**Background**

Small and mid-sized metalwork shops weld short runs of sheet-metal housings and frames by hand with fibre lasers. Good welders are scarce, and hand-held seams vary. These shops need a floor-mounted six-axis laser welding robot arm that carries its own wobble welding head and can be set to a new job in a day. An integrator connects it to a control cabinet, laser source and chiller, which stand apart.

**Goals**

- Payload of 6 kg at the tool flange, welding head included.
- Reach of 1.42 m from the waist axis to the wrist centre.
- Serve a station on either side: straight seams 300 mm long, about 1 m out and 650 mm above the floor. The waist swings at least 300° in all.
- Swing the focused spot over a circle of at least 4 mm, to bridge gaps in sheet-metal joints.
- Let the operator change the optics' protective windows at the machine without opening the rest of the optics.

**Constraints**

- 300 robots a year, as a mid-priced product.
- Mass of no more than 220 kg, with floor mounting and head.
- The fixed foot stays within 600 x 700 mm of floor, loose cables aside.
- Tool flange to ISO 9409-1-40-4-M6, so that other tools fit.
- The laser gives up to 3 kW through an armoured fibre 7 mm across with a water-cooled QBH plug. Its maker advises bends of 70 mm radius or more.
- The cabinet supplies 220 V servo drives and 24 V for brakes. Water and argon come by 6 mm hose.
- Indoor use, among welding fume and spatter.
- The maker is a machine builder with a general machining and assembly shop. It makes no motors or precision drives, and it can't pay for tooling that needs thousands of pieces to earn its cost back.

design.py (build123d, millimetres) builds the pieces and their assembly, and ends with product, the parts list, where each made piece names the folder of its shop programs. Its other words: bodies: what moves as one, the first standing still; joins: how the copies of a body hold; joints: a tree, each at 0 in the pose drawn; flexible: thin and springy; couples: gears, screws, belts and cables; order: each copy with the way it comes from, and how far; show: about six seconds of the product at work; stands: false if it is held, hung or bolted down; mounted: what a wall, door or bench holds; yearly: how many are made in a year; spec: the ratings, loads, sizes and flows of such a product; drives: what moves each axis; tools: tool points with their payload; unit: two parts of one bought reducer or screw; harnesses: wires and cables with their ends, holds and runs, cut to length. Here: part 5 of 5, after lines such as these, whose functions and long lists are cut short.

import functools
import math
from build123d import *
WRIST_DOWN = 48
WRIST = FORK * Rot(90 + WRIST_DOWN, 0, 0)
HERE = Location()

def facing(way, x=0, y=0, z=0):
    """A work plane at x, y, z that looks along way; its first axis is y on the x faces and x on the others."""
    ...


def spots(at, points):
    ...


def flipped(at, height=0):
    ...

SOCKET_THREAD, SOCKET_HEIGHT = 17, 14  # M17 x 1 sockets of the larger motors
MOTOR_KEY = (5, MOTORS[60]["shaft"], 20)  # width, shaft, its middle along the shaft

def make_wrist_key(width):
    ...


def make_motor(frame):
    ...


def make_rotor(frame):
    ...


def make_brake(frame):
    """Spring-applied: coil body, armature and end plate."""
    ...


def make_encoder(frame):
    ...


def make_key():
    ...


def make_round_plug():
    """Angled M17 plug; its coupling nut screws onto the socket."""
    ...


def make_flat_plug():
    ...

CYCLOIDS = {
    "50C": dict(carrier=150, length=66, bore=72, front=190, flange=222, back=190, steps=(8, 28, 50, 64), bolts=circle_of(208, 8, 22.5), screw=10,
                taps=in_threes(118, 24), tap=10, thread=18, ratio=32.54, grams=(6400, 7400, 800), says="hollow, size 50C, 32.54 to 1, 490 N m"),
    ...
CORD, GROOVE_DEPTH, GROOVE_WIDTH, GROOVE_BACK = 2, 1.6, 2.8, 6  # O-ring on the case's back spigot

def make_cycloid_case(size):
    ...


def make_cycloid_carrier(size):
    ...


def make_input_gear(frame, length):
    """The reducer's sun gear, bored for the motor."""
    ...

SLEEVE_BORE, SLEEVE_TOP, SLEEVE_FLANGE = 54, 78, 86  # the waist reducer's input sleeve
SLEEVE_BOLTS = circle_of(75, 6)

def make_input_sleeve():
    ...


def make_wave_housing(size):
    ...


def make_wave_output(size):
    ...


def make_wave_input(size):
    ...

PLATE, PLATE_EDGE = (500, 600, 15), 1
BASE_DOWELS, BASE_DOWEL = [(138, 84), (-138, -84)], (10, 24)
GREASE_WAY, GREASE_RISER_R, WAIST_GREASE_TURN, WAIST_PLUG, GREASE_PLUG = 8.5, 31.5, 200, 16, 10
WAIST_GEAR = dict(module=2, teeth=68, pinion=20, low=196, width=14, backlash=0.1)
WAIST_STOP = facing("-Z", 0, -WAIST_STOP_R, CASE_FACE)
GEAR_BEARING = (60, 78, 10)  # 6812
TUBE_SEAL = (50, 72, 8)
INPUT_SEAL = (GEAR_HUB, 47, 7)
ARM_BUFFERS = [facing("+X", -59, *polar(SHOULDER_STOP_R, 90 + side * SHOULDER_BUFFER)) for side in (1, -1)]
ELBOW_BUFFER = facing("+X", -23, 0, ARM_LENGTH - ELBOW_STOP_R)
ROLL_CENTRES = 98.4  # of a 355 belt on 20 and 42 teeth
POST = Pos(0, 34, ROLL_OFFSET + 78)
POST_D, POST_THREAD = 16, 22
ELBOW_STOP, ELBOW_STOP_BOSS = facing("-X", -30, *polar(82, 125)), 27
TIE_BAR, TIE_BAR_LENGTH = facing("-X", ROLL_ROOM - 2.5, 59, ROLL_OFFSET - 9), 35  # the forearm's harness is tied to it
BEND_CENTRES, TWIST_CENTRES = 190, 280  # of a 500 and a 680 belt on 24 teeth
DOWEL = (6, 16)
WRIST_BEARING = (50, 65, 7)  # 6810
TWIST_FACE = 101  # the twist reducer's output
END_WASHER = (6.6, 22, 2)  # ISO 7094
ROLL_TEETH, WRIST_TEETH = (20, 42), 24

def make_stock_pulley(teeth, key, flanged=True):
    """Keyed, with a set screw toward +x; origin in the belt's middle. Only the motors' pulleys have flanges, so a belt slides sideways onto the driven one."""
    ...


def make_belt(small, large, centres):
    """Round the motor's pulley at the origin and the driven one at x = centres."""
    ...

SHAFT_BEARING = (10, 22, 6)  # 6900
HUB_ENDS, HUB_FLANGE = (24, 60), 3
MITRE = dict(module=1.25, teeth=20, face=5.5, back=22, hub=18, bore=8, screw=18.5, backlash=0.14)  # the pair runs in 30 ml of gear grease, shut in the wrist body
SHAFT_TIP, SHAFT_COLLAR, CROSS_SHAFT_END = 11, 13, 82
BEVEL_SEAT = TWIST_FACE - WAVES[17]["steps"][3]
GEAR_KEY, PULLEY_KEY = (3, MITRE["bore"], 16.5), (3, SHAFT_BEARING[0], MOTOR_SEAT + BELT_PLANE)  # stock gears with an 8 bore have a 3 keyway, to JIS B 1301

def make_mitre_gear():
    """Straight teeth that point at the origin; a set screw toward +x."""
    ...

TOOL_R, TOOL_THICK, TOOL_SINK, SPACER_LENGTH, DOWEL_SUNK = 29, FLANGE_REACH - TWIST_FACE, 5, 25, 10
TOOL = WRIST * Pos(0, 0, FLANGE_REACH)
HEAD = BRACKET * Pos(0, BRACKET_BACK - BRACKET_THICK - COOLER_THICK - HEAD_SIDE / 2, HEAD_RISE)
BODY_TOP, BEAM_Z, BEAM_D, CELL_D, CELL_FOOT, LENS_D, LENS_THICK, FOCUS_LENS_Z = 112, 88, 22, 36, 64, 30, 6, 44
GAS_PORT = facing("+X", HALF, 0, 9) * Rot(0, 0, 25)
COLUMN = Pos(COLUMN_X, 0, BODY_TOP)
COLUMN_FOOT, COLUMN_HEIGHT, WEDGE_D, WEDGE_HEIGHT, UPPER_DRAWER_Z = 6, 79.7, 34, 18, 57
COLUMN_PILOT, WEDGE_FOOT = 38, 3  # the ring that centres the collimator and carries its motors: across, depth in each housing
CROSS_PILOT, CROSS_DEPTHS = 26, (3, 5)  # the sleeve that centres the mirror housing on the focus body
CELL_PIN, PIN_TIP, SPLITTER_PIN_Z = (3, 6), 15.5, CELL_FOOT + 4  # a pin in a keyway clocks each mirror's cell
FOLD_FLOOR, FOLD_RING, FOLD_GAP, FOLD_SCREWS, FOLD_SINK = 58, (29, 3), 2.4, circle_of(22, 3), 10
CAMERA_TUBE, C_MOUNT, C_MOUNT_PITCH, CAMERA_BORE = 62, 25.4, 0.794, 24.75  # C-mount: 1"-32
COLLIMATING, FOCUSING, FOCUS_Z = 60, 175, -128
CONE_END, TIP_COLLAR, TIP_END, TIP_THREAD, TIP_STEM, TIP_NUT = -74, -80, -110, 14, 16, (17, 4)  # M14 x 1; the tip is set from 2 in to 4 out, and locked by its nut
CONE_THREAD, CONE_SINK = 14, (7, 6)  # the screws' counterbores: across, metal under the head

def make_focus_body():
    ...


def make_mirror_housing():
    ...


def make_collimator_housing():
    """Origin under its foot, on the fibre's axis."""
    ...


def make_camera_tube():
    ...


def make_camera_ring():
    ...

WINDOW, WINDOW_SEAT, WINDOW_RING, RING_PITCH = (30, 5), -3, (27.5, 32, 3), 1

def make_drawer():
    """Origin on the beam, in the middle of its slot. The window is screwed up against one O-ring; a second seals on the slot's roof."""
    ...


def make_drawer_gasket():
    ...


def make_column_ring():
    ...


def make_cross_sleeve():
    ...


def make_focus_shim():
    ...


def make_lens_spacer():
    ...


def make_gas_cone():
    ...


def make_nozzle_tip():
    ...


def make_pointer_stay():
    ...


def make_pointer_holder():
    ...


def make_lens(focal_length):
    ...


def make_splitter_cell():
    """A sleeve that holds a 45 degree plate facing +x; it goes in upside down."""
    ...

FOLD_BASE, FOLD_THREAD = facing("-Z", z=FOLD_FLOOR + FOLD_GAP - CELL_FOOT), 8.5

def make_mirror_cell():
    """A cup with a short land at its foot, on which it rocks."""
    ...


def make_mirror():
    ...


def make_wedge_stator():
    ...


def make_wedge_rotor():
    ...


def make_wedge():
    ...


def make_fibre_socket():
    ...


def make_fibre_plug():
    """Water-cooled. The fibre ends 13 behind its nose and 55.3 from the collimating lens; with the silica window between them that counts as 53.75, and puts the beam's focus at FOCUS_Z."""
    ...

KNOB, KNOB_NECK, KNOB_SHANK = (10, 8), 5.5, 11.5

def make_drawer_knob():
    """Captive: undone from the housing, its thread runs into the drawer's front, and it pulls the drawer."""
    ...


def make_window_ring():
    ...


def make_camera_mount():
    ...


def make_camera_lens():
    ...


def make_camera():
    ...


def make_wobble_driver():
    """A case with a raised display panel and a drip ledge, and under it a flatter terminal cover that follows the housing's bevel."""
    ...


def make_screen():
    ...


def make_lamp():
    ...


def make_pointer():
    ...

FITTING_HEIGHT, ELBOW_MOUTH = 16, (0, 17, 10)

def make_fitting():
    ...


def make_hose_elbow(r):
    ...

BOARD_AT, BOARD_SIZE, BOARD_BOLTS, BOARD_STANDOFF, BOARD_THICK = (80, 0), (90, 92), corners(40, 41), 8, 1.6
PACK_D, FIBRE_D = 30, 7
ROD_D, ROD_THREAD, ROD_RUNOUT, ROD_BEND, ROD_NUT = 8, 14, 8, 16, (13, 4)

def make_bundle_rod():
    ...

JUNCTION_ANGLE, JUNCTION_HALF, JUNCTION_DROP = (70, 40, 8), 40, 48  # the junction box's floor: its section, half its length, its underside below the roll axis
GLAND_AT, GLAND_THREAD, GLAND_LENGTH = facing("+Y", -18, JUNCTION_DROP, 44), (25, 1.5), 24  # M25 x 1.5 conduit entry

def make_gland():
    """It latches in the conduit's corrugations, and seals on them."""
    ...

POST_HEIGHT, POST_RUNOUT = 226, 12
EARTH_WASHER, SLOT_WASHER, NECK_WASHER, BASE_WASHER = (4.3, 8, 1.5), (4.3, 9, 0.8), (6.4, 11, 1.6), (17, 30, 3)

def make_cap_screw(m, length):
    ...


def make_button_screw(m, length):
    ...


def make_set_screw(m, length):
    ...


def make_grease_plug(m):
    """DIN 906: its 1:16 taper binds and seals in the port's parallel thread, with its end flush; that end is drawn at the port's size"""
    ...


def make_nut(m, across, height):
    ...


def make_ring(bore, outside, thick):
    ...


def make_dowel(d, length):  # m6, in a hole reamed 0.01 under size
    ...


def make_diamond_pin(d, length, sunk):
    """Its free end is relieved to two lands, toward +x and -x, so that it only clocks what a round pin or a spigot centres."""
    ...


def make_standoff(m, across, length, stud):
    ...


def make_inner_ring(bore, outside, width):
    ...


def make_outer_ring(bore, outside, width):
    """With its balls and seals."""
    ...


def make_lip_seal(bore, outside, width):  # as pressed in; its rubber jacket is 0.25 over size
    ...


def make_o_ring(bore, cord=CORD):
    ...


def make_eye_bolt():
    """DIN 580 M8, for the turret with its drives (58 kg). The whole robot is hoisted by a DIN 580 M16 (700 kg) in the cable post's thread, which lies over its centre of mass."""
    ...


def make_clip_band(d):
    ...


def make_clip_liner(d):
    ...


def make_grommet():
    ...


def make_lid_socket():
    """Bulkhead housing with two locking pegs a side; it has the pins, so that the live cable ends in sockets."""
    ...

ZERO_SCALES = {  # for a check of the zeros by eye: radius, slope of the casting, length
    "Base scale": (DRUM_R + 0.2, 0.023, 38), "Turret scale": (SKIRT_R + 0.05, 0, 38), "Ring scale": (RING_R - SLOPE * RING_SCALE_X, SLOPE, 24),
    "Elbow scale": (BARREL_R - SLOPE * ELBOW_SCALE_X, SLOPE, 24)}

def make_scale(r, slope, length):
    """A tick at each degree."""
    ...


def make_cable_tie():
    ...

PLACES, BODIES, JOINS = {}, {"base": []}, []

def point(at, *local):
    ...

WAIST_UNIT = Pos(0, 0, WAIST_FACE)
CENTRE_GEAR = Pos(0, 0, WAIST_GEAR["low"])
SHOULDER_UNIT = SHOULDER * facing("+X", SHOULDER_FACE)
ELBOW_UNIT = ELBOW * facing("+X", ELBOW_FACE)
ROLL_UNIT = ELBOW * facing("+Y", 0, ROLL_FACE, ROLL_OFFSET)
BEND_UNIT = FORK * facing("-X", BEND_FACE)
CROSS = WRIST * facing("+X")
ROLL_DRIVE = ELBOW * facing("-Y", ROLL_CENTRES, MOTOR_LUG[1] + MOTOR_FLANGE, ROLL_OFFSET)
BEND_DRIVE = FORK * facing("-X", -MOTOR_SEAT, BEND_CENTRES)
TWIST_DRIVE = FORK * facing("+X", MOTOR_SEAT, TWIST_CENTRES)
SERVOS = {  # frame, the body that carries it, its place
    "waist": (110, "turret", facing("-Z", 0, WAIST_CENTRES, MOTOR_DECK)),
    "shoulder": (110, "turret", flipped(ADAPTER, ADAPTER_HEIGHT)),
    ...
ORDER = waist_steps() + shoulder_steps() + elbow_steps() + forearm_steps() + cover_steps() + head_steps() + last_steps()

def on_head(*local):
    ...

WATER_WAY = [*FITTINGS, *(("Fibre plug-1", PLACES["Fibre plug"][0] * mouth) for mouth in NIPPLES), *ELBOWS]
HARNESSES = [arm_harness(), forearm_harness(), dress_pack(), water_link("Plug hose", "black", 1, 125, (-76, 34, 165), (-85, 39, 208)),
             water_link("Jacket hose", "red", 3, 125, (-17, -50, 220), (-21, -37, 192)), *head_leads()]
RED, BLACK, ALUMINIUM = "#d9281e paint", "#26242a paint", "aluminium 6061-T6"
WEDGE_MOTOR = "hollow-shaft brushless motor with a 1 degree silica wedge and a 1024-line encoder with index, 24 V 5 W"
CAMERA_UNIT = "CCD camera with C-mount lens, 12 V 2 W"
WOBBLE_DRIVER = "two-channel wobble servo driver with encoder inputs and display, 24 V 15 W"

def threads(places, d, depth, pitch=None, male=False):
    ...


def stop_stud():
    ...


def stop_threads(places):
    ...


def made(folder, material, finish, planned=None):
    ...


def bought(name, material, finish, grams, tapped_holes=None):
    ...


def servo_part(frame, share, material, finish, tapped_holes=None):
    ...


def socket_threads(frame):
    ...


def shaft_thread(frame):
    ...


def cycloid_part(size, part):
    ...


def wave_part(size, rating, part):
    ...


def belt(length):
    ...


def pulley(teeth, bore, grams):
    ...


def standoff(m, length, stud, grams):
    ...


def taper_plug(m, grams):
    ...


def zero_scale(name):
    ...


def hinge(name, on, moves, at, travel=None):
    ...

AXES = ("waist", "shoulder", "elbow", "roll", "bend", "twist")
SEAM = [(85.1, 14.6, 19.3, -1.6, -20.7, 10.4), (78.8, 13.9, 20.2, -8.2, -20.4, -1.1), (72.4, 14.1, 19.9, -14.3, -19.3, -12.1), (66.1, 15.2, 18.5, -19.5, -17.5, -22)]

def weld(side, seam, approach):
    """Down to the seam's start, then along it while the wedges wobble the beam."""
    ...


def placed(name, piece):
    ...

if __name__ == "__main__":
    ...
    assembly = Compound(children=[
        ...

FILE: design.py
        *placed("Focus body", make_focus_body()),  # Focus body
        *placed("Mirror housing", make_mirror_housing()),  # Mirror housing
        *placed("Collimator housing", make_collimator_housing()),  # Collimator housing
        *placed("Camera tube", make_camera_tube()),  # Camera tube
        *placed("Camera ring", make_camera_ring()),  # Camera ring
        *placed("Lower drawer", make_drawer()),  # Lower drawer
        *placed("Upper drawer", make_drawer()),  # Upper drawer
        *placed("Lens spacer", make_lens_spacer()),  # Lens spacer
        *placed("Drawer gasket", make_drawer_gasket()),  # Drawer gasket
        *placed("Column ring", make_column_ring()),  # Column ring
        *placed("Cross sleeve", make_cross_sleeve()),  # Cross sleeve
        *placed("Focus shim", make_focus_shim()),  # Focus shim
        *placed("Gas cone", make_gas_cone()),  # Gas cone
        *placed("Nozzle tip", make_nozzle_tip()),  # Nozzle tip
        *placed("Pointer stay", make_pointer_stay()),  # Pointer stay
        *placed("Pointer holder", make_pointer_holder()),  # Pointer holder
        *placed("Bundle rod", make_bundle_rod()),  # Bundle rod
        *placed("Rod nut", make_nut(ROD_D, *ROD_NUT)),  # Rod nut
        *placed("Motor 110", make_motor(110)),  # Motor 110
        *placed("Rotor 110", make_rotor(110)),  # Rotor 110
        *placed("Brake 110", make_brake(110)),  # Brake 110
        *placed("Encoder 110", make_encoder(110)),  # Encoder 110
        *placed("Motor 80", make_motor(80)),  # Motor 80
        *placed("Rotor 80", make_rotor(80)),  # Rotor 80
        *placed("Brake 80", make_brake(80)),  # Brake 80
        *placed("Encoder 80", make_encoder(80)),  # Encoder 80
        *placed("Motor 60", make_motor(60)),  # Motor 60
        *placed("Rotor 60", make_rotor(60)),  # Rotor 60
        *placed("Brake 60", make_brake(60)),  # Brake 60
        *placed("Encoder 60", make_encoder(60)),  # Encoder 60
        *placed("Round plug", make_round_plug()),  # Round plug
        *placed("Flat plug", make_flat_plug()),  # Flat plug
        *placed("Waist reducer case", make_cycloid_case("50C")),  # Waist reducer case
        *placed("Waist reducer carrier", make_cycloid_carrier("50C")),  # Waist reducer carrier
        *placed("Waist reducer sleeve", make_input_sleeve()),  # Waist reducer sleeve
        *placed("Shoulder reducer case", make_cycloid_case("40E")),  # Shoulder reducer case
        *placed("Shoulder reducer carrier", make_cycloid_carrier("40E")),  # Shoulder reducer carrier
        *placed("Shoulder input gear", make_input_gear(110, 81)),  # Shoulder input gear
        *placed("Elbow reducer case", make_cycloid_case("25N")),  # Elbow reducer case
        *placed("Elbow reducer carrier", make_cycloid_carrier("25N")),  # Elbow reducer carrier
        *placed("Elbow input gear", make_input_gear(80, 68)),  # Elbow input gear
        *placed("Roll reducer housing", make_wave_housing(25)),  # Roll reducer housing
        *placed("Roll reducer output", make_wave_output(25)),  # Roll reducer output
        *placed("Roll reducer input", make_wave_input(25)),  # Roll reducer input
        *placed("Bend reducer housing", make_wave_housing(17)),  # Bend reducer housing
        *placed("Bend reducer output", make_wave_output(17)),  # Bend reducer output
        *placed("Bend reducer input", make_wave_input(17)),  # Bend reducer input
        *placed("Twist reducer housing", make_wave_housing(17)),  # Twist reducer housing
        *placed("Twist reducer output", make_wave_output(17)),  # Twist reducer output
        *placed("Twist reducer input", make_wave_input(17)),  # Twist reducer input
        *placed("Roll belt", make_belt(*ROLL_TEETH, ROLL_CENTRES)),  # Roll belt
        *placed("Bend belt", make_belt(WRIST_TEETH, WRIST_TEETH, BEND_CENTRES)),  # Bend belt
        *placed("Twist belt", make_belt(WRIST_TEETH, WRIST_TEETH, TWIST_CENTRES)),  # Twist belt
        *placed("Pulley 20", make_stock_pulley(ROLL_TEETH[0], MOTOR_KEY)),  # Pulley 20
        *placed("Pulley 24", make_stock_pulley(WRIST_TEETH, MOTOR_KEY)),  # Pulley 24
        *placed("Pulley 24 bore 10", make_stock_pulley(WRIST_TEETH, PULLEY_KEY, flanged=False)),  # Pulley 24 bore 10
        *placed("Mitre gear", make_mitre_gear()),  # Mitre gear
        *placed("Bearing 6812 inner ring", make_inner_ring(*GEAR_BEARING)),  # Bearing 6812 inner ring
        *placed("Bearing 6812 outer ring", make_outer_ring(*GEAR_BEARING)),  # Bearing 6812 outer ring
        *placed("Bearing 6810 inner ring", make_inner_ring(*WRIST_BEARING)),  # Bearing 6810 inner ring
        *placed("Bearing 6810 outer ring", make_outer_ring(*WRIST_BEARING)),  # Bearing 6810 outer ring
        *placed("Bearing 6900 inner ring", make_inner_ring(*SHAFT_BEARING)),  # Bearing 6900 inner ring
        *placed("Bearing 6900 outer ring", make_outer_ring(*SHAFT_BEARING)),  # Bearing 6900 outer ring
        *placed("Tube seal", make_lip_seal(*TUBE_SEAL)),  # Tube seal
        *placed("Input seal", make_lip_seal(*INPUT_SEAL)),  # Input seal
        *placed("Waist O-ring", make_o_ring(CYCLOIDS["50C"]["back"] - GROOVE_DEPTH - CORD)),  # Waist O-ring
        *placed("Shoulder O-ring", make_o_ring(CYCLOIDS["40E"]["back"] - GROOVE_DEPTH - CORD)),  # Shoulder O-ring
        *placed("Elbow O-ring", make_o_ring(CYCLOIDS["25N"]["back"] - GROOVE_DEPTH - CORD)),  # Elbow O-ring
        *placed("Face O-ring 85", make_o_ring(85)),  # Face O-ring 85
        *placed("Face O-ring 40", make_o_ring(40)),  # Face O-ring 40
        *placed("Lens ring", make_o_ring(LENS_D - 2 * CORD)),  # Lens ring
        *placed("Window seal", make_o_ring(WINDOW[0] - 2 * CORD)),  # Window seal
        *placed("Sleeve seal", make_o_ring(CROSS_PILOT)),  # Sleeve seal
        *placed("Mirror ring", make_o_ring(*FOLD_RING)),  # Mirror ring
        *placed("Window ring", make_window_ring()),  # Window ring
        *placed("Drawer knob", make_drawer_knob()),  # Drawer knob
        *placed("Cell pin", make_dowel(*CELL_PIN)),  # Cell pin
        *placed("Tip nut", make_nut(TIP_THREAD, *TIP_NUT)),  # Tip nut
        *placed("Key", make_key()),  # Key
        *placed("Key 5", make_wrist_key(5)),  # Key 5
        *placed("Key 3", make_wrist_key(3)),  # Key 3
        *placed("Washer M4", make_ring(*SLOT_WASHER)),  # Washer M4
        *placed("Washer M6", make_ring(*NECK_WASHER)),  # Washer M6
        *placed("Washer M16", make_ring(*BASE_WASHER)),  # Washer M16
        *placed("End washer", make_ring(*END_WASHER)),  # End washer
        *placed("Earth washer", make_ring(*EARTH_WASHER)),  # Earth washer
        *placed("Shim ring", make_ring(10.1, SHAFT_COLLAR, 2)),  # Shim ring
        *placed("Dowel", make_dowel(*DOWEL)),  # Dowel
        *placed("Diamond pin", make_diamond_pin(*DOWEL, DOWEL_SUNK)),  # Diamond pin
        *placed("Base diamond pin", make_diamond_pin(*BASE_DOWEL, PLATE[2] - 1)),  # Base diamond pin
        *placed("Base dowel", make_dowel(*BASE_DOWEL)),  # Base dowel
        *placed("Lifting eye", make_eye_bolt()),  # Lifting eye
        *placed("Clip band 15", make_clip_band(15)),  # Clip band 15
        *placed("Clip liner 15", make_clip_liner(15)),  # Clip liner 15
        *placed("Clip band 25", make_clip_band(25)),  # Clip band 25
        *placed("Clip liner 25", make_clip_liner(25)),  # Clip liner 25
        *placed("Clip band 30", make_clip_band(PACK_D)),  # Clip band 30
        *placed("Clip liner 30", make_clip_liner(PACK_D)),  # Clip liner 30
        *placed("Clip band 28", make_clip_band(28)),  # Clip band 28
        *placed("Clip liner 28", make_clip_liner(28)),  # Clip liner 28
        *placed("Conduit gland", make_gland()),  # Conduit gland
        *placed("Grommet", make_grommet()),  # Grommet
        *placed("Cable tie", make_cable_tie()),  # Cable tie
        *placed("Base scale", make_scale(*ZERO_SCALES["Base scale"])),  # Base scale
        *placed("Turret scale", make_scale(*ZERO_SCALES["Turret scale"])),  # Turret scale
        *placed("Ring scale", make_scale(*ZERO_SCALES["Ring scale"])),  # Ring scale
        *placed("Elbow scale", make_scale(*ZERO_SCALES["Elbow scale"])),  # Elbow scale
        *placed("Lid socket", make_lid_socket()),  # Lid socket
        *placed("Board standoff", make_standoff(3, 5.5, BOARD_STANDOFF, 0)),  # Board standoff
        *placed("Tie bar", make_standoff(4, 7, TIE_BAR_LENGTH, 8)),  # Tie bar
        *placed("Post nut", make_nut(POST_D, 24, 8)),  # Post nut
        *placed("Nut M4", make_nut(4, 7, 3.2)),  # Nut M4
        *placed("Collimating lens", make_lens(COLLIMATING)),  # Collimating lens
        *placed("Focusing lens", make_lens(FOCUSING)),  # Focusing lens
        *placed("Protective window", make_ring(0, *WINDOW)),  # Protective window
        *placed("Splitter cell", make_splitter_cell()),  # Splitter cell
        *placed("Beam splitter", make_mirror()),  # Beam splitter
        *placed("Mirror cell", make_mirror_cell()),  # Mirror cell
        *placed("Fold mirror", make_mirror()),  # Fold mirror
        *placed("Wedge motor stator", make_wedge_stator()),  # Wedge motor stator
        *placed("Wedge motor rotor", make_wedge_rotor()),  # Wedge motor rotor
        *placed("Wobble wedge", make_wedge()),  # Wobble wedge
        *placed("Fibre socket", make_fibre_socket()),  # Fibre socket
        *placed("Fibre plug", make_fibre_plug()),  # Fibre plug
        *placed("Camera mount", make_camera_mount()),  # Camera mount
        *placed("Camera lens", make_camera_lens()),  # Camera lens
        *placed("Camera", make_camera()),  # Camera
        *placed("Wobble driver", make_wobble_driver()),  # Wobble driver
        *placed("Driver screen", make_screen()),  # Driver screen
        *placed("Gooseneck lamp", make_lamp()),  # Gooseneck lamp
        *placed("Pointer", make_pointer()),  # Pointer
        *placed("Water fitting", make_fitting()),  # Water fitting
        *placed("Water plug", make_set_screw(6, 6)),  # Water plug
        *placed("Water elbow", make_hose_elbow(4.8)),  # Water elbow
        *placed("Gas elbow", make_hose_elbow(5.5)),  # Gas elbow
        *placed("Painted screw M8x50", make_cap_screw(8, 50)),  # Painted screw M8x50
        *placed("Button screw M3x5", make_button_screw(3, 5)),  # Button screw M3x5
        *placed("Button screw M3x6", make_button_screw(3, 6)),  # Button screw M3x6
        *placed("Button screw M3x8", make_button_screw(3, 8)),  # Button screw M3x8
        *placed("Button screw M4x6", make_button_screw(4, 6)),  # Button screw M4x6
        *placed("Button screw M4x8", make_button_screw(4, 8)),  # Button screw M4x8
        *placed("Button screw M5x10", make_button_screw(5, 10)),  # Button screw M5x10
        *placed("Button screw M6x10", make_button_screw(6, 10)),  # Button screw M6x10
        *placed("Button screw M6x12", make_button_screw(6, 12)),  # Button screw M6x12
        *placed("Cap screw M3x8", make_cap_screw(3, 8)),  # Cap screw M3x8
        *placed("Cap screw M3x10", make_cap_screw(3, 10)),  # Cap screw M3x10
        *placed("Cap screw M3x12", make_cap_screw(3, 12)),  # Cap screw M3x12
        *placed("Cap screw M3x16", make_cap_screw(3, 16)),  # Cap screw M3x16
        *placed("Cap screw M3x20", make_cap_screw(3, 20)),  # Cap screw M3x20
        *placed("Cap screw M3x25", make_cap_screw(3, 25)),  # Cap screw M3x25
        *placed("Cap screw M4x8", make_cap_screw(4, 8)),  # Cap screw M4x8
        *placed("Cap screw M4x10", make_cap_screw(4, 10)),  # Cap screw M4x10
        *placed("Cap screw M4x12", make_cap_screw(4, 12)),  # Cap screw M4x12
        *placed("Cap screw M4x16", make_cap_screw(4, 16)),  # Cap screw M4x16
        *placed("Cap screw M4x20", make_cap_screw(4, 20)),  # Cap screw M4x20
        *placed("Cap screw M5x12", make_cap_screw(5, 12)),  # Cap screw M5x12
        *placed("Cap screw M5x16", make_cap_screw(5, 16)),  # Cap screw M5x16
        *placed("Cap screw M5x25", make_cap_screw(5, 25)),  # Cap screw M5x25
        *placed("Cap screw M5x30", make_cap_screw(5, 30)),  # Cap screw M5x30
        *placed("Cap screw M6x16", make_cap_screw(6, 16)),  # Cap screw M6x16
        *placed("Cap screw M6x20", make_cap_screw(6, 20)),  # Cap screw M6x20
        *placed("Cap screw M6x25", make_cap_screw(6, 25)),  # Cap screw M6x25
        *placed("Cap screw M6x40", make_cap_screw(6, 40)),  # Cap screw M6x40
        *placed("Cap screw M8x25", make_cap_screw(8, 25)),  # Cap screw M8x25
        *placed("Cap screw M8x30", make_cap_screw(8, 30)),  # Cap screw M8x30
        *placed("Cap screw M10x35", make_cap_screw(10, 35)),  # Cap screw M10x35
        *placed("Cap screw M10x40", make_cap_screw(10, 40)),  # Cap screw M10x40
        *placed("Cap screw M16x40", make_cap_screw(16, 40)),  # Cap screw M16x40
        *placed("Set screw M4x5", make_set_screw(4, 5)),  # Set screw M4x5
        *placed("Set screw M4x6", make_set_screw(4, 6)),  # Set screw M4x6
        *placed("Grease plug M10", make_grease_plug(GREASE_PLUG)),  # Grease plug M10
        *placed("Grease plug M16", make_grease_plug(WAIST_PLUG)),  # Grease plug M16
    ])

product = {
    "name": "Six-axis laser welding robot",
    "yearly": 300,
    "pieces": {
        "Floor plate": made("floor_plate", "mild steel S235", "#b9aeaa paint"),
        "Base": made("base", "cast iron", RED),
        "Connector box": made("connector_box", "cast iron", RED),
        "Connector lid": made("connector_lid", "steel DC01", RED),
        "Battery board": made("battery_board", "FR4", "green plastic"),
        "Waist tube": made("waist_tube", "steel C45", "steel"),
        "Tube bush": made("tube_bush", "acetal (POM)", "black plastic"),
        "Centre gear": made("centre_gear", "case-hardening steel 16MnCr5", "steel"),
        "Waist pinion": made("waist_pinion", "case-hardening steel 16MnCr5", "steel"),
        "Stop pin": made("stop_pin", "alloy steel 42CrMo4", RED, stop_stud()),
        "Short stop pin": made("short_stop_pin", "alloy steel 42CrMo4", RED, stop_stud()),
        "Stop sleeve": made("stop_sleeve", "TPU", "#d9281e plastic"),
        "Turret": made("turret", "ductile iron", RED, stop_threads([WAIST_STOP])),
        "Cable stay": made("cable_stay", "mild steel S235", "zinc steel"),
        "Motor adapter": made("motor_adapter", "cast iron", RED),
        "Upper arm": made("upper_arm", "ductile iron", RED, stop_threads(ARM_BUFFERS + [ELBOW_BUFFER])),
        "Hatch cover": made("hatch_cover", "steel DC01", RED),
        "Elbow housing": made("elbow_housing", "aluminium A356", RED, threads([POST], POST_D, POST_THREAD + 4) + stop_threads([ELBOW_STOP])),
        "Elbow cover": made("elbow_cover", "steel DC01", RED),
        "Motor box": made("motor_box", "steel DC01", BLACK),
        "Junction box": made("junction_box", "steel DC01", BLACK),
        "Junction floor": made("junction_floor", "aluminium 6063-T6", RED),
        "Cable post": made("cable_post", "steel C45", "zinc steel", threads([Pos(0, 0, POST_RUNOUT)], POST_D, POST_THREAD + POST_RUNOUT, male=True)),
        "Roll motor flange": made("roll_motor_flange", "mild steel S235", "blackened steel"),
        "Roll pulley": made("roll_pulley", ALUMINIUM, "aluminium"),
        "Roll flange": made("roll_flange", "steel C45", "blackened steel"),
        "Roll tube": made("roll_tube", "steel C45", "blackened steel"),
        "Pulley guard": made("pulley_guard", ALUMINIUM, "aluminium"),
        "Forearm neck": made("forearm_neck", "aluminium A356", RED),
        "Cable bush": made("cable_bush", "rubber NBR", "black rubber"),
        "Forearm fork": made("forearm_fork", "aluminium A356", RED),
        "Belt cover": made("belt_cover", "aluminium A356", RED),
        "Wrist motor flange": made("wrist_motor_flange", "mild steel S235", "blackened steel"),
        "Bend pulley": made("bend_pulley", ALUMINIUM, "aluminium"),
        "Wrist body": made("wrist_body", "aluminium A356", RED),
        "Clamp ring": made("clamp_ring", "spring steel", "steel"),
        "Nose cap": made("nose_cap", ALUMINIUM, RED),
        "Wrist hub": made("wrist_hub", "steel C45", "blackened steel"),
        "Bearing retainer": made("bearing_retainer", "steel C45", "blackened steel"),
        "Cross shaft": made("cross_shaft", "alloy steel 42CrMo4", "steel"),
        "Bevel shaft": made("bevel_shaft", "alloy steel 42CrMo4", "steel"),
        "Tool flange": made("tool_flange", "steel C45", "nickel"),
        "Tool spacer": made("tool_spacer", ALUMINIUM, "aluminium"),
        "Head bracket": made("head_bracket", ALUMINIUM, "aluminium"),
        "Cooling plate": made("cooling_plate", ALUMINIUM, "aluminium"),
        "Focus body": made("focus_body", ALUMINIUM, "aluminium"),
        "Mirror housing": made("mirror_housing", ALUMINIUM, "aluminium"),
        "Collimator housing": made("collimator_housing", ALUMINIUM, "black anodised"),
        "Camera tube": made("camera_tube", ALUMINIUM, "aluminium"),
        "Camera ring": made("camera_ring", "stainless steel 303", "stainless steel"),
        "Lower drawer": made("window_drawer", ALUMINIUM, "aluminium"),
        "Upper drawer": made("window_drawer", ALUMINIUM, "black anodised"),
        "Lens spacer": made("lens_spacer", ALUMINIUM, "black anodised"),
        "Drawer gasket": made("drawer_gasket", "rubber EPDM", "black rubber"),
        "Column ring": made("column_ring", ALUMINIUM, "black anodised"),
        "Cross sleeve": made("cross_sleeve", ALUMINIUM, "black anodised"),
        "Focus shim": made("focus_shim", "stainless steel 304", "stainless steel"),
        "Gas cone": made("gas_cone", ALUMINIUM, "aluminium", threads([facing("-Z", z=CONE_END)], TIP_THREAD, CONE_THREAD, pitch=1)),
        "Nozzle tip": made("nozzle_tip", "copper", "copper", threads([Pos(0, 0, TIP_COLLAR + TIP_STEM)], TIP_THREAD, TIP_STEM - 2, pitch=1, male=True)),
        "Pointer stay": made("pointer_stay", ALUMINIUM, "black anodised"),
        "Pointer holder": made("pointer_holder", ALUMINIUM, "black anodised"),
        "Bundle rod": made("bundle_rod", "steel C45", "blackened steel", threads([Pos(0, 0, ROD_RUNOUT)], ROD_D, ROD_THREAD + ROD_RUNOUT, male=True)),
        "Rod nut": {"bought": "ISO4035 M8"},
        "Motor 110": servo_part(110, 0.62, "aluminium", BLACK, socket_threads(110)),
        "Rotor 110": servo_part(110, 0.22, "steel", "steel", shaft_thread(110)),
        "Brake 110": servo_part(110, 0.14, "steel", "zinc steel"),
        "Encoder 110": servo_part(110, 0.02, "PBT-GF30", "green plastic"),
        "Motor 80": servo_part(80, 0.62, "aluminium", BLACK, socket_threads(80)),
        "Rotor 80": servo_part(80, 0.22, "steel", "steel", shaft_thread(80)),
        "Brake 80": servo_part(80, 0.14, "steel", "zinc steel"),
        "Encoder 80": servo_part(80, 0.02, "PBT-GF30", "green plastic"),
        "Motor 60": servo_part(60, 0.62, "aluminium", BLACK, socket_threads(60)),
        "Rotor 60": servo_part(60, 0.22, "steel", "steel", shaft_thread(60)),
        "Brake 60": servo_part(60, 0.14, "steel", "zinc steel"),
        "Encoder 60": servo_part(60, 0.02, "PBT-GF30", "green plastic"),
        "Round plug": bought("angled M17 servo plug, keyed, 7 poles, 630 V 14 A", "zinc", "nickel", 60, threads([HERE], SOCKET_THREAD, 8, pitch=1)),
        "Flat plug": bought("low angled servo plug, keyed, 6 poles for power or 8 for an encoder, 600 V 5 A", "PBT-GF30 V0", "black plastic", 8),
        "Waist reducer case": cycloid_part("50C", 0),
        "Waist reducer carrier": cycloid_part("50C", 1),
        "Waist reducer sleeve": cycloid_part("50C", 2) | {"threads": threads(spots(Pos(0, 0, SLEEVE_TOP), SLEEVE_BOLTS), 5, 11)},
        "Shoulder reducer case": cycloid_part("40E", 0),
        "Shoulder reducer carrier": cycloid_part("40E", 1),
        "Shoulder input gear": cycloid_part("40E", 2),
        "Elbow reducer case": cycloid_part("25N", 0),
        "Elbow reducer carrier": cycloid_part("25N", 1),
        "Elbow input gear": cycloid_part("25N", 2),
        "Roll reducer housing": wave_part(25, "50 to 1, 51 N m", 0),
        "Roll reducer output": wave_part(25, "50 to 1, 51 N m", 1),
        "Roll reducer input": wave_part(25, "50 to 1, 51 N m", 2),
        "Bend reducer housing": wave_part(17, "80 to 1, 29 N m", 0),
        "Bend reducer output": wave_part(17, "80 to 1, 29 N m", 1),
        "Bend reducer input": wave_part(17, "80 to 1, 29 N m", 2),
        "Twist reducer housing": wave_part(17, "50 to 1, 21 N m", 0),
        "Twist reducer output": wave_part(17, "50 to 1, 21 N m", 1),
        "Twist reducer input": wave_part(17, "50 to 1, 21 N m", 2),
        "Roll belt": belt(355),
        "Bend belt": belt(500),
        "Twist belt": belt(680),
        "Pulley 20": pulley(20, 14, 25),
        "Pulley 24": pulley(24, 14, 36),
        "Pulley 24 bore 10": pulley(24, 10, 40),
        "Mitre gear": bought("mitre gear, module 1.25, 20 teeth, bore 8 with keyway, hardened", "steel", "blackened steel", 20, threads([facing("+X", MITRE["hub"] / 2, 0, MITRE["screw"])], 4, 5)),
        "Bearing 6812 inner ring": bought("thin section bearing 60 x 78 x 10, radial, 11.4 kN", "bearing steel", "steel", 40),
        "Bearing 6812 outer ring": bought("thin section bearing 60 x 78 x 10, radial, 11.4 kN", "bearing steel", "steel", 64),
        "Bearing 6810 inner ring": bought("thin section bearing 50 x 65 x 7, radial, 6.1 kN", "bearing steel", "steel", 21),
        "Bearing 6810 outer ring": bought("thin section bearing 50 x 65 x 7, radial, 6.1 kN", "bearing steel", "steel", 31),
        "Bearing 6900 inner ring": {"bought": "BEARING 6900"},
        "Bearing 6900 outer ring": {"bought": "BEARING 6900"},
        "Tube seal": bought("rotary shaft seal 50 x 72 x 8, type A, nbr", "rubber", "black rubber", 32),
        "Input seal": bought("rotary shaft seal 30 x 47 x 7, type A, nbr", "rubber", "black rubber", 16),
        "Waist O-ring": {"bought": "ORING 186.4x2"},
        "Shoulder O-ring": {"bought": "ORING 136.4x2"},
        "Elbow O-ring": {"bought": "ORING 109.4x2"},
        "Face O-ring 85": {"bought": "ORING 85x2"},
        "Face O-ring 40": {"bought": "ORING 40x2"},
        "Lens ring": {"bought": "ORING 26x2"},
        "Window seal": {"bought": "ORING 26x2"},
        "Sleeve seal": {"bought": "ORING 26x2"},
        "Mirror ring": {"bought": "ORING 29x3"},
        "Window ring": bought("threaded retaining ring for 30 mm optics, M32 x 1", "aluminium", "black anodised", 1, threads([HERE], *WINDOW_RING[1:], pitch=RING_PITCH, male=True)),
        "Drawer knob": bought("captive knurled thumb screw M4, head 10 x 8", "stainless steel", "stainless steel", 5, threads([Pos(0, 0, -KNOB_NECK)], 4, KNOB_SHANK - KNOB_NECK, male=True)),
        "Cell pin": {"bought": "ISO2338 3x6"},
        "Tip nut": bought("thin lock nut M14 x 1, 17 across flats", "brass", "nickel", 3, threads([Pos(0, 0, TIP_NUT[1])], TIP_THREAD, TIP_NUT[1], pitch=1)),
        "Key": bought("parallel key DIN 6885 A 6 x 6 x 20", "steel", "steel", 5),
        "Key 5": bought("parallel key DIN 6885 A 5 x 5 x 16", "steel", "steel", 3),
        "Key 3": bought("parallel key DIN 6885 A 3 x 3 x 8", "steel", "steel", 0.5),
        "Washer M4": {"bought": "ISO7089 M4", "finish": "zinc steel"},
        "Washer M6": bought("small hardened washer ISO 7092, 6.4 x 11 x 1.6", "steel", "zinc steel", 0.8),
        "Washer M16": {"bought": "ISO7089 M16", "finish": "zinc steel"},
        "End washer": bought("extra large washer ISO 7094, 6.6 x 22 x 2", "steel", "zinc steel", 5),
        "Earth washer": bought("serrated lock washer DIN 6798 A 4.3", "steel", "zinc steel", 0.3),
        "Shim ring": bought("support ring 10 x 13 x 2", "steel", "steel", 1),
        "Dowel": {"bought": "ISO2338 6x16"},
        "Diamond pin": bought("diamond locating pin, hardened, 6 x 16, shank p6", "steel", "steel", 3),
        "Base diamond pin": bought("diamond locating pin, hardened, 10 x 24, shank p6", "steel", "steel", 13),
        "Base dowel": {"bought": "ISO2338 10x24"},
        "Lifting eye": bought("lifting eye bolt DIN 580 M8", "steel", "zinc steel", 60, threads([HERE], 8, 13, male=True)),
        "Clip band 15": bought("rubber-lined cable clamp DIN 3016, 15 x 15, M6", "steel", "zinc steel", 11),
        "Clip liner 15": bought("rubber-lined cable clamp DIN 3016, 15 x 15, M6", "rubber", "black rubber", 2),
        "Clip band 25": bought("rubber-lined cable clamp DIN 3016, 25 x 15, M6", "steel", "zinc steel", 14),
        "Clip liner 25": bought("rubber-lined cable clamp DIN 3016, 25 x 15, M6", "rubber", "black rubber", 3),
        "Clip band 28": bought("rubber-lined cable clamp DIN 3016, 28 x 15, M6", "steel", "zinc steel", 14),
        "Clip liner 28": bought("rubber-lined cable clamp DIN 3016, 28 x 15, M6", "rubber", "black rubber", 3),
        "Conduit gland": bought("straight conduit gland M25 x 1.5 for corrugated conduit 25, IP66", "PA66", "black plastic", 14, threads([HERE], GLAND_THREAD[0], JUNCTION_ANGLE[2], GLAND_THREAD[1], male=True)),
        "Grommet": bought("rubber grommet, bore 10, for a hole of 16 in 2.5 sheet", "rubber", "black rubber", 4),
        "Cable tie": bought("cable tie 4.8 x 450", "PA66", "black plastic", 3) | {"flexible": True},
        "Base scale": zero_scale("Base scale"),
        "Turret scale": zero_scale("Turret scale"),
        "Ring scale": zero_scale("Ring scale"),
        "Elbow scale": zero_scale("Elbow scale"),
        "Lid socket": bought("heavy-duty bulkhead connector, size 16B, 40 pins and leading earth, with earthing frame and coding pins, 500 V 16 A", "aluminium", "grey paint", 190),
        "Board standoff": standoff(3, BOARD_STANDOFF, 0, 1),
        "Tie bar": standoff(4, TIE_BAR_LENGTH, 8, 12),
        "Clip band 30": bought("rubber-lined cable clamp DIN 3016, 30 x 15, M6", "steel", "zinc steel", 15),
        "Clip liner 30": bought("rubber-lined cable clamp DIN 3016, 30 x 15, M6", "rubber", "black rubber", 3),
        "Post nut": {"bought": "ISO4035 M16"},
        "Nut M4": {"bought": "ISO4032 M4"},
        "Collimating lens": bought("collimating lens, fused silica, 30 across, f 60, coated for 1080 nm", "glass", "clear", 10),
        "Focusing lens": bought("focusing lens, fused silica, 30 across, f 175, coated for 1080 nm", "glass", "clear", 10),
        "Protective window": bought("protective window, fused silica, 30 x 5", "glass", "clear", 8),
        "Splitter cell": bought("45 degree dichroic beam splitter in a keyed 36 cell", "aluminium", "black anodised", 65),
        "Beam splitter": bought("45 degree dichroic beam splitter in a keyed 36 cell", "glass", "clear", 4),
        "Mirror cell": bought("45 degree laser mirror in a keyed 36 tilting cell", "aluminium", "black anodised", 65, threads(spots(FOLD_BASE, FOLD_SCREWS), 3, FOLD_THREAD)),
        "Fold mirror": bought("45 degree laser mirror in a keyed 36 tilting cell", "glass", "chrome", 4),
        "Wedge motor stator": bought(WEDGE_MOTOR, "steel", "steel", 45),
        "Wedge motor rotor": bought(WEDGE_MOTOR, "steel", "blackened steel", 22),
        "Wobble wedge": bought(WEDGE_MOTOR, "glass", "clear", 2),
        "Fibre socket": bought("QBH fibre socket with twist lock", "stainless steel", "stainless steel", 140),
        "Fibre plug": bought("water-cooled QBH plug of the laser's delivery fibre, 3 kW, with its interlock contacts and thermal switch", "stainless steel", "dark grey paint", 100),
        "Camera mount": bought(CAMERA_UNIT, "aluminium", BLACK, 50, threads([HERE], C_MOUNT, 5, pitch=C_MOUNT_PITCH, male=True)),
        "Camera lens": bought(CAMERA_UNIT, "aluminium", "#c4262a paint", 90),

        "Camera": bought(CAMERA_UNIT, "aluminium", "aluminium", 60),
        "Wobble driver": bought(WOBBLE_DRIVER, "aluminium", "aluminium", 85),
        "Driver screen": bought(WOBBLE_DRIVER, "glass", "#1d5f95 plastic", 3),
        "Gooseneck lamp": bought("LED gooseneck spot lamp, 12 V 1 W, with foot", "steel", "#6f6a6b paint", 110),
        "Pointer": bought("red pilot laser module, 9 across, 5 V 1 mW", "brass", "red paint", 8),
        "Water fitting": bought("push-in fitting, M6, for 6 mm hose", "brass", "nickel", 6, threads([HERE], 6, 5, male=True)),
        "Water plug": {"bought": "ISO4026 M6x6", "material": "stainless steel A4", "finish": "stainless steel"},
        "Water elbow": bought("slim swivel push-in elbow, M6, for 6 mm hose", "brass", "nickel", 9, threads([HERE], 6, 5, male=True)),
        "Gas elbow": bought("swivel push-in elbow, M6, for 6 mm hose", "brass", "nickel", 12, threads([HERE], 6, 5, male=True)),
        "Painted screw M8x50": {"bought": "ISO4762 M8x50", "finish": RED},
        "Button screw M3x5": {"bought": "ISO7380 M3x5"},
        "Button screw M3x6": {"bought": "ISO7380 M3x6"},
        "Button screw M3x8": {"bought": "ISO7380 M3x8"},
        "Button screw M4x6": {"bought": "ISO7380 M4x6"},
        "Button screw M4x8": {"bought": "ISO7380 M4x8"},
        "Button screw M5x10": {"bought": "ISO7380 M5x10"},
        "Button screw M6x10": {"bought": "ISO7380 M6x10"},
        "Button screw M6x12": {"bought": "ISO7380 M6x12"},
        "Cap screw M3x8": {"bought": "ISO4762 M3x8"},
        "Cap screw M3x10": {"bought": "ISO4762 M3x10", "finish": "zinc steel"},
        "Cap screw M3x12": {"bought": "ISO4762 M3x12", "finish": "zinc steel"},
        "Cap screw M3x16": {"bought": "ISO4762 M3x16"},
        "Cap screw M3x20": {"bought": "ISO4762 M3x20", "finish": RED},
        "Cap screw M3x25": {"bought": "ISO4762 M3x25"},
        "Cap screw M4x8": {"bought": "ISO4762 M4x8"},
        "Cap screw M4x10": {"bought": "ISO4762 M4x10"},
        "Cap screw M4x12": {"bought": "ISO4762 M4x12"},
        "Cap screw M4x16": {"bought": "ISO4762 M4x16"},
        "Cap screw M4x20": {"bought": "ISO4762 M4x20"},
        "Cap screw M5x12": {"bought": "ISO4762 M5x12"},
        "Cap screw M5x16": {"bought": "ISO4762 M5x16"},
        "Cap screw M5x25": {"bought": "ISO4762 M5x25", "finish": RED},
        "Cap screw M5x30": {"bought": "ISO4762 M5x30"},
        "Cap screw M6x16": {"bought": "ISO4762 M6x16"},
        "Cap screw M6x20": {"bought": "ISO4762 M6x20"},
        "Cap screw M6x25": {"bought": "ISO4762 M6x25"},
        "Cap screw M6x40": {"bought": "ISO4762 M6x40", "finish": "zinc steel"},
        "Cap screw M8x25": {"bought": "ISO4762 M8x25"},
        "Cap screw M8x30": {"bought": "ISO4762 M8x30"},
        "Cap screw M10x35": {"bought": "ISO4762 M10x35"},
        "Cap screw M10x40": {"bought": "ISO4762 M10x40"},
        "Cap screw M16x40": {"bought": "ISO4762 M16x40"},
        "Set screw M4x5": {"bought": "ISO4026 M4x5"},
        "Set screw M4x6": {"bought": "ISO4026 M4x6"},
        "Grease plug M10": taper_plug(GREASE_PLUG, 3.9),
        "Grease plug M16": taper_plug(WAIST_PLUG, 12.3),
    },
    "bodies": BODIES,
    "joins": JOINS,
    "joints": [
        hinge("waist", "base", "turret", WAIST_UNIT, [-165, 165]),
        hinge("shoulder", "turret", "upper arm", SHOULDER_UNIT, [-70, 100]),
        hinge("elbow", "upper arm", "elbow", ELBOW_UNIT, [-80, 80]),
        # With this head the controller must be set to hold J4 to J6 to these ranges, for the fibre's sake; with other tools they have 150, 110 and 360 degrees each way.
        hinge("roll", "elbow", "forearm", ROLL_UNIT, [-90, 90]),
        hinge("bend", "forearm", "wrist", CROSS, [-WRIST_DOWN, 110 - WRIST_DOWN]),
        hinge("twist", "wrist", "tool", WRIST * Pos(0, 0, TWIST_FACE), [-90, 90]),
        hinge("waist input", "turret", "waist input", CENTRE_GEAR),
        hinge("waist rotor", "turret", "waist rotor", flipped(SERVOS["waist"][2])),
        hinge("shoulder rotor", "turret", "shoulder rotor", flipped(SERVOS["shoulder"][2])),
        hinge("elbow rotor", "elbow", "elbow rotor", flipped(SERVOS["elbow"][2])),
        hinge("roll input", "elbow", "roll input", ROLL_UNIT),
        hinge("roll rotor", "elbow", "roll rotor", flipped(ROLL_DRIVE)),
        hinge("bend input", "forearm", "bend input", flipped(BEND_UNIT)),
        hinge("bend rotor", "forearm", "bend rotor", flipped(BEND_DRIVE)),
        hinge("twist input", "wrist", "twist input", WRIST * Pos(0, 0, BEVEL_SEAT)),
        hinge("twist shaft", "wrist", "twist shaft", CROSS * Pos(0, 0, HUB_ENDS[0])),
        hinge("twist rotor", "forearm", "twist rotor", TWIST_DRIVE),
        hinge("upper wedge", "tool", "upper wedge", HEAD * COLUMN * Pos(0, 0, WEDGE_FOOT + WEDGE_HEIGHT)),
        hinge("lower wedge", "tool", "lower wedge", HEAD * COLUMN * Pos(0, 0, WEDGE_FOOT)),
    ],
    "couples": [
        {"follows": "waist input", "drive": "waist", "ratio": -CYCLOIDS["50C"]["ratio"], "between": ["Waist reducer sleeve-1", "Waist reducer carrier-1"], "unit": True},
        {"follows": "waist rotor", "drive": "waist input", "ratio": -WAIST_GEAR["teeth"] / WAIST_GEAR["pinion"], "between": ["Waist pinion-1", "Centre gear-1"]},
        {"follows": "shoulder rotor", "drive": "shoulder", "ratio": CYCLOIDS["40E"]["ratio"], "between": ["Shoulder input gear-1", "Shoulder reducer carrier-1"], "unit": True},
        {"follows": "elbow rotor", "drive": "elbow", "ratio": -CYCLOIDS["25N"]["ratio"], "between": ["Elbow input gear-1", "Elbow reducer carrier-1"], "unit": True},
        {"follows": "roll input", "drive": "roll", "ratio": -50, "between": ["Roll reducer input-1", "Roll reducer output-1"], "unit": True},
        {"follows": "roll rotor", "drive": "roll input", "between": ["Pulley 20-1", "Roll pulley-1"], "belt": "Roll belt-1"},
        {"follows": "bend input", "drive": "bend", "ratio": -80, "between": ["Bend reducer input-1", "Bend reducer output-1"], "unit": True},
        {"follows": "bend rotor", "drive": "bend input", "between": ["Pulley 24-1", "Bend pulley-1"], "belt": "Bend belt-1"},
        {"follows": "twist input", "drive": "twist", "ratio": -50, "between": ["Twist reducer input-1", "Twist reducer output-1"], "unit": True},
        {"follows": "twist shaft", "drive": "twist input", "ratio": -1, "between": ["Mitre gear-1", "Mitre gear-2"]},
        {"follows": "twist rotor", "drive": "twist shaft", "between": ["Pulley 24-2", "Pulley 24 bore 10-1"], "belt": "Twist belt-1"},
    ],
    # Rated: the lesser of the reducer's rating and motor torque x ratio x efficiency (0.8 cycloidal, 0.65 belt and strain wave).
    "drives": [
        {"joint": "waist", "by": ["Motor 110-1", "Rotor 110-1"], "rated": 420, "peak": 1200, "speed": 163, "brake": True},
        {"joint": "shoulder", "by": ["Motor 110-2", "Rotor 110-2"], "rated": 412, "peak": 1029, "speed": 149, "brake": True},
        {"joint": "elbow", "by": ["Motor 80-1", "Rotor 80-1"], "rated": 155, "peak": 460, "speed": 223, "brake": True},
        {"joint": "roll", "by": ["Motor 60-1", "Rotor 60-1"], "rated": 43, "peak": 127, "speed": 169, "brake": True},
        {"joint": "bend", "by": ["Motor 60-2", "Rotor 60-2"], "rated": 29, "peak": 56, "speed": 270, "brake": True},
        {"joint": "twist", "by": ["Motor 60-3", "Rotor 60-3"], "rated": 20, "peak": 44, "speed": 398, "brake": True, "with": "bend"},
        {"joint": "upper wedge", "by": ["Wedge motor stator-1", "Wedge motor rotor-1"], "rated": 0.005, "peak": 0.015, "speed": 54000},
        {"joint": "lower wedge", "by": ["Wedge motor stator-2", "Wedge motor rotor-2"], "rated": 0.005, "peak": 0.015, "speed": 54000},
    ],
    "tools": [{"on": "Tool flange-1", "at": point(TOOL), "payload_kg": 6}],
    "harnesses": HARNESSES,
    "order": ORDER,
    "show": [*weld(-1, SEAM, 1.1),
             {"move": dict(zip(AXES, (0, -10, 10, 0, 0, 0))), "seconds": 0.9},
             *weld(1, SEAM[::-1], 0.9),
             {"move": dict.fromkeys(AXES, 0), "seconds": 1.1}],
    "stands": False,
    "mounted": ["Floor plate-1"],
    "spec": {"grams": 192000, "mates": [["Tool flange-1", "PCD 40"]],
             "flows": [*({"of": "water", "bar": 4, "in": point(a, 0, 0, -6), "out": point(b, 0, 0, -6), "bore": 2.5} for (_, a), (_, b) in zip(WATER_WAY[::2], WATER_WAY[1::2])),
                       {"of": "argon", "bar": 0.1, "in": point(HEAD * GAS_PORT, 0, ELBOW_MOUTH[1] - 3, ELBOW_MOUTH[2]), "out": on_head(0, 0, TIP_END + 3), "bore": 2.5}]},
}
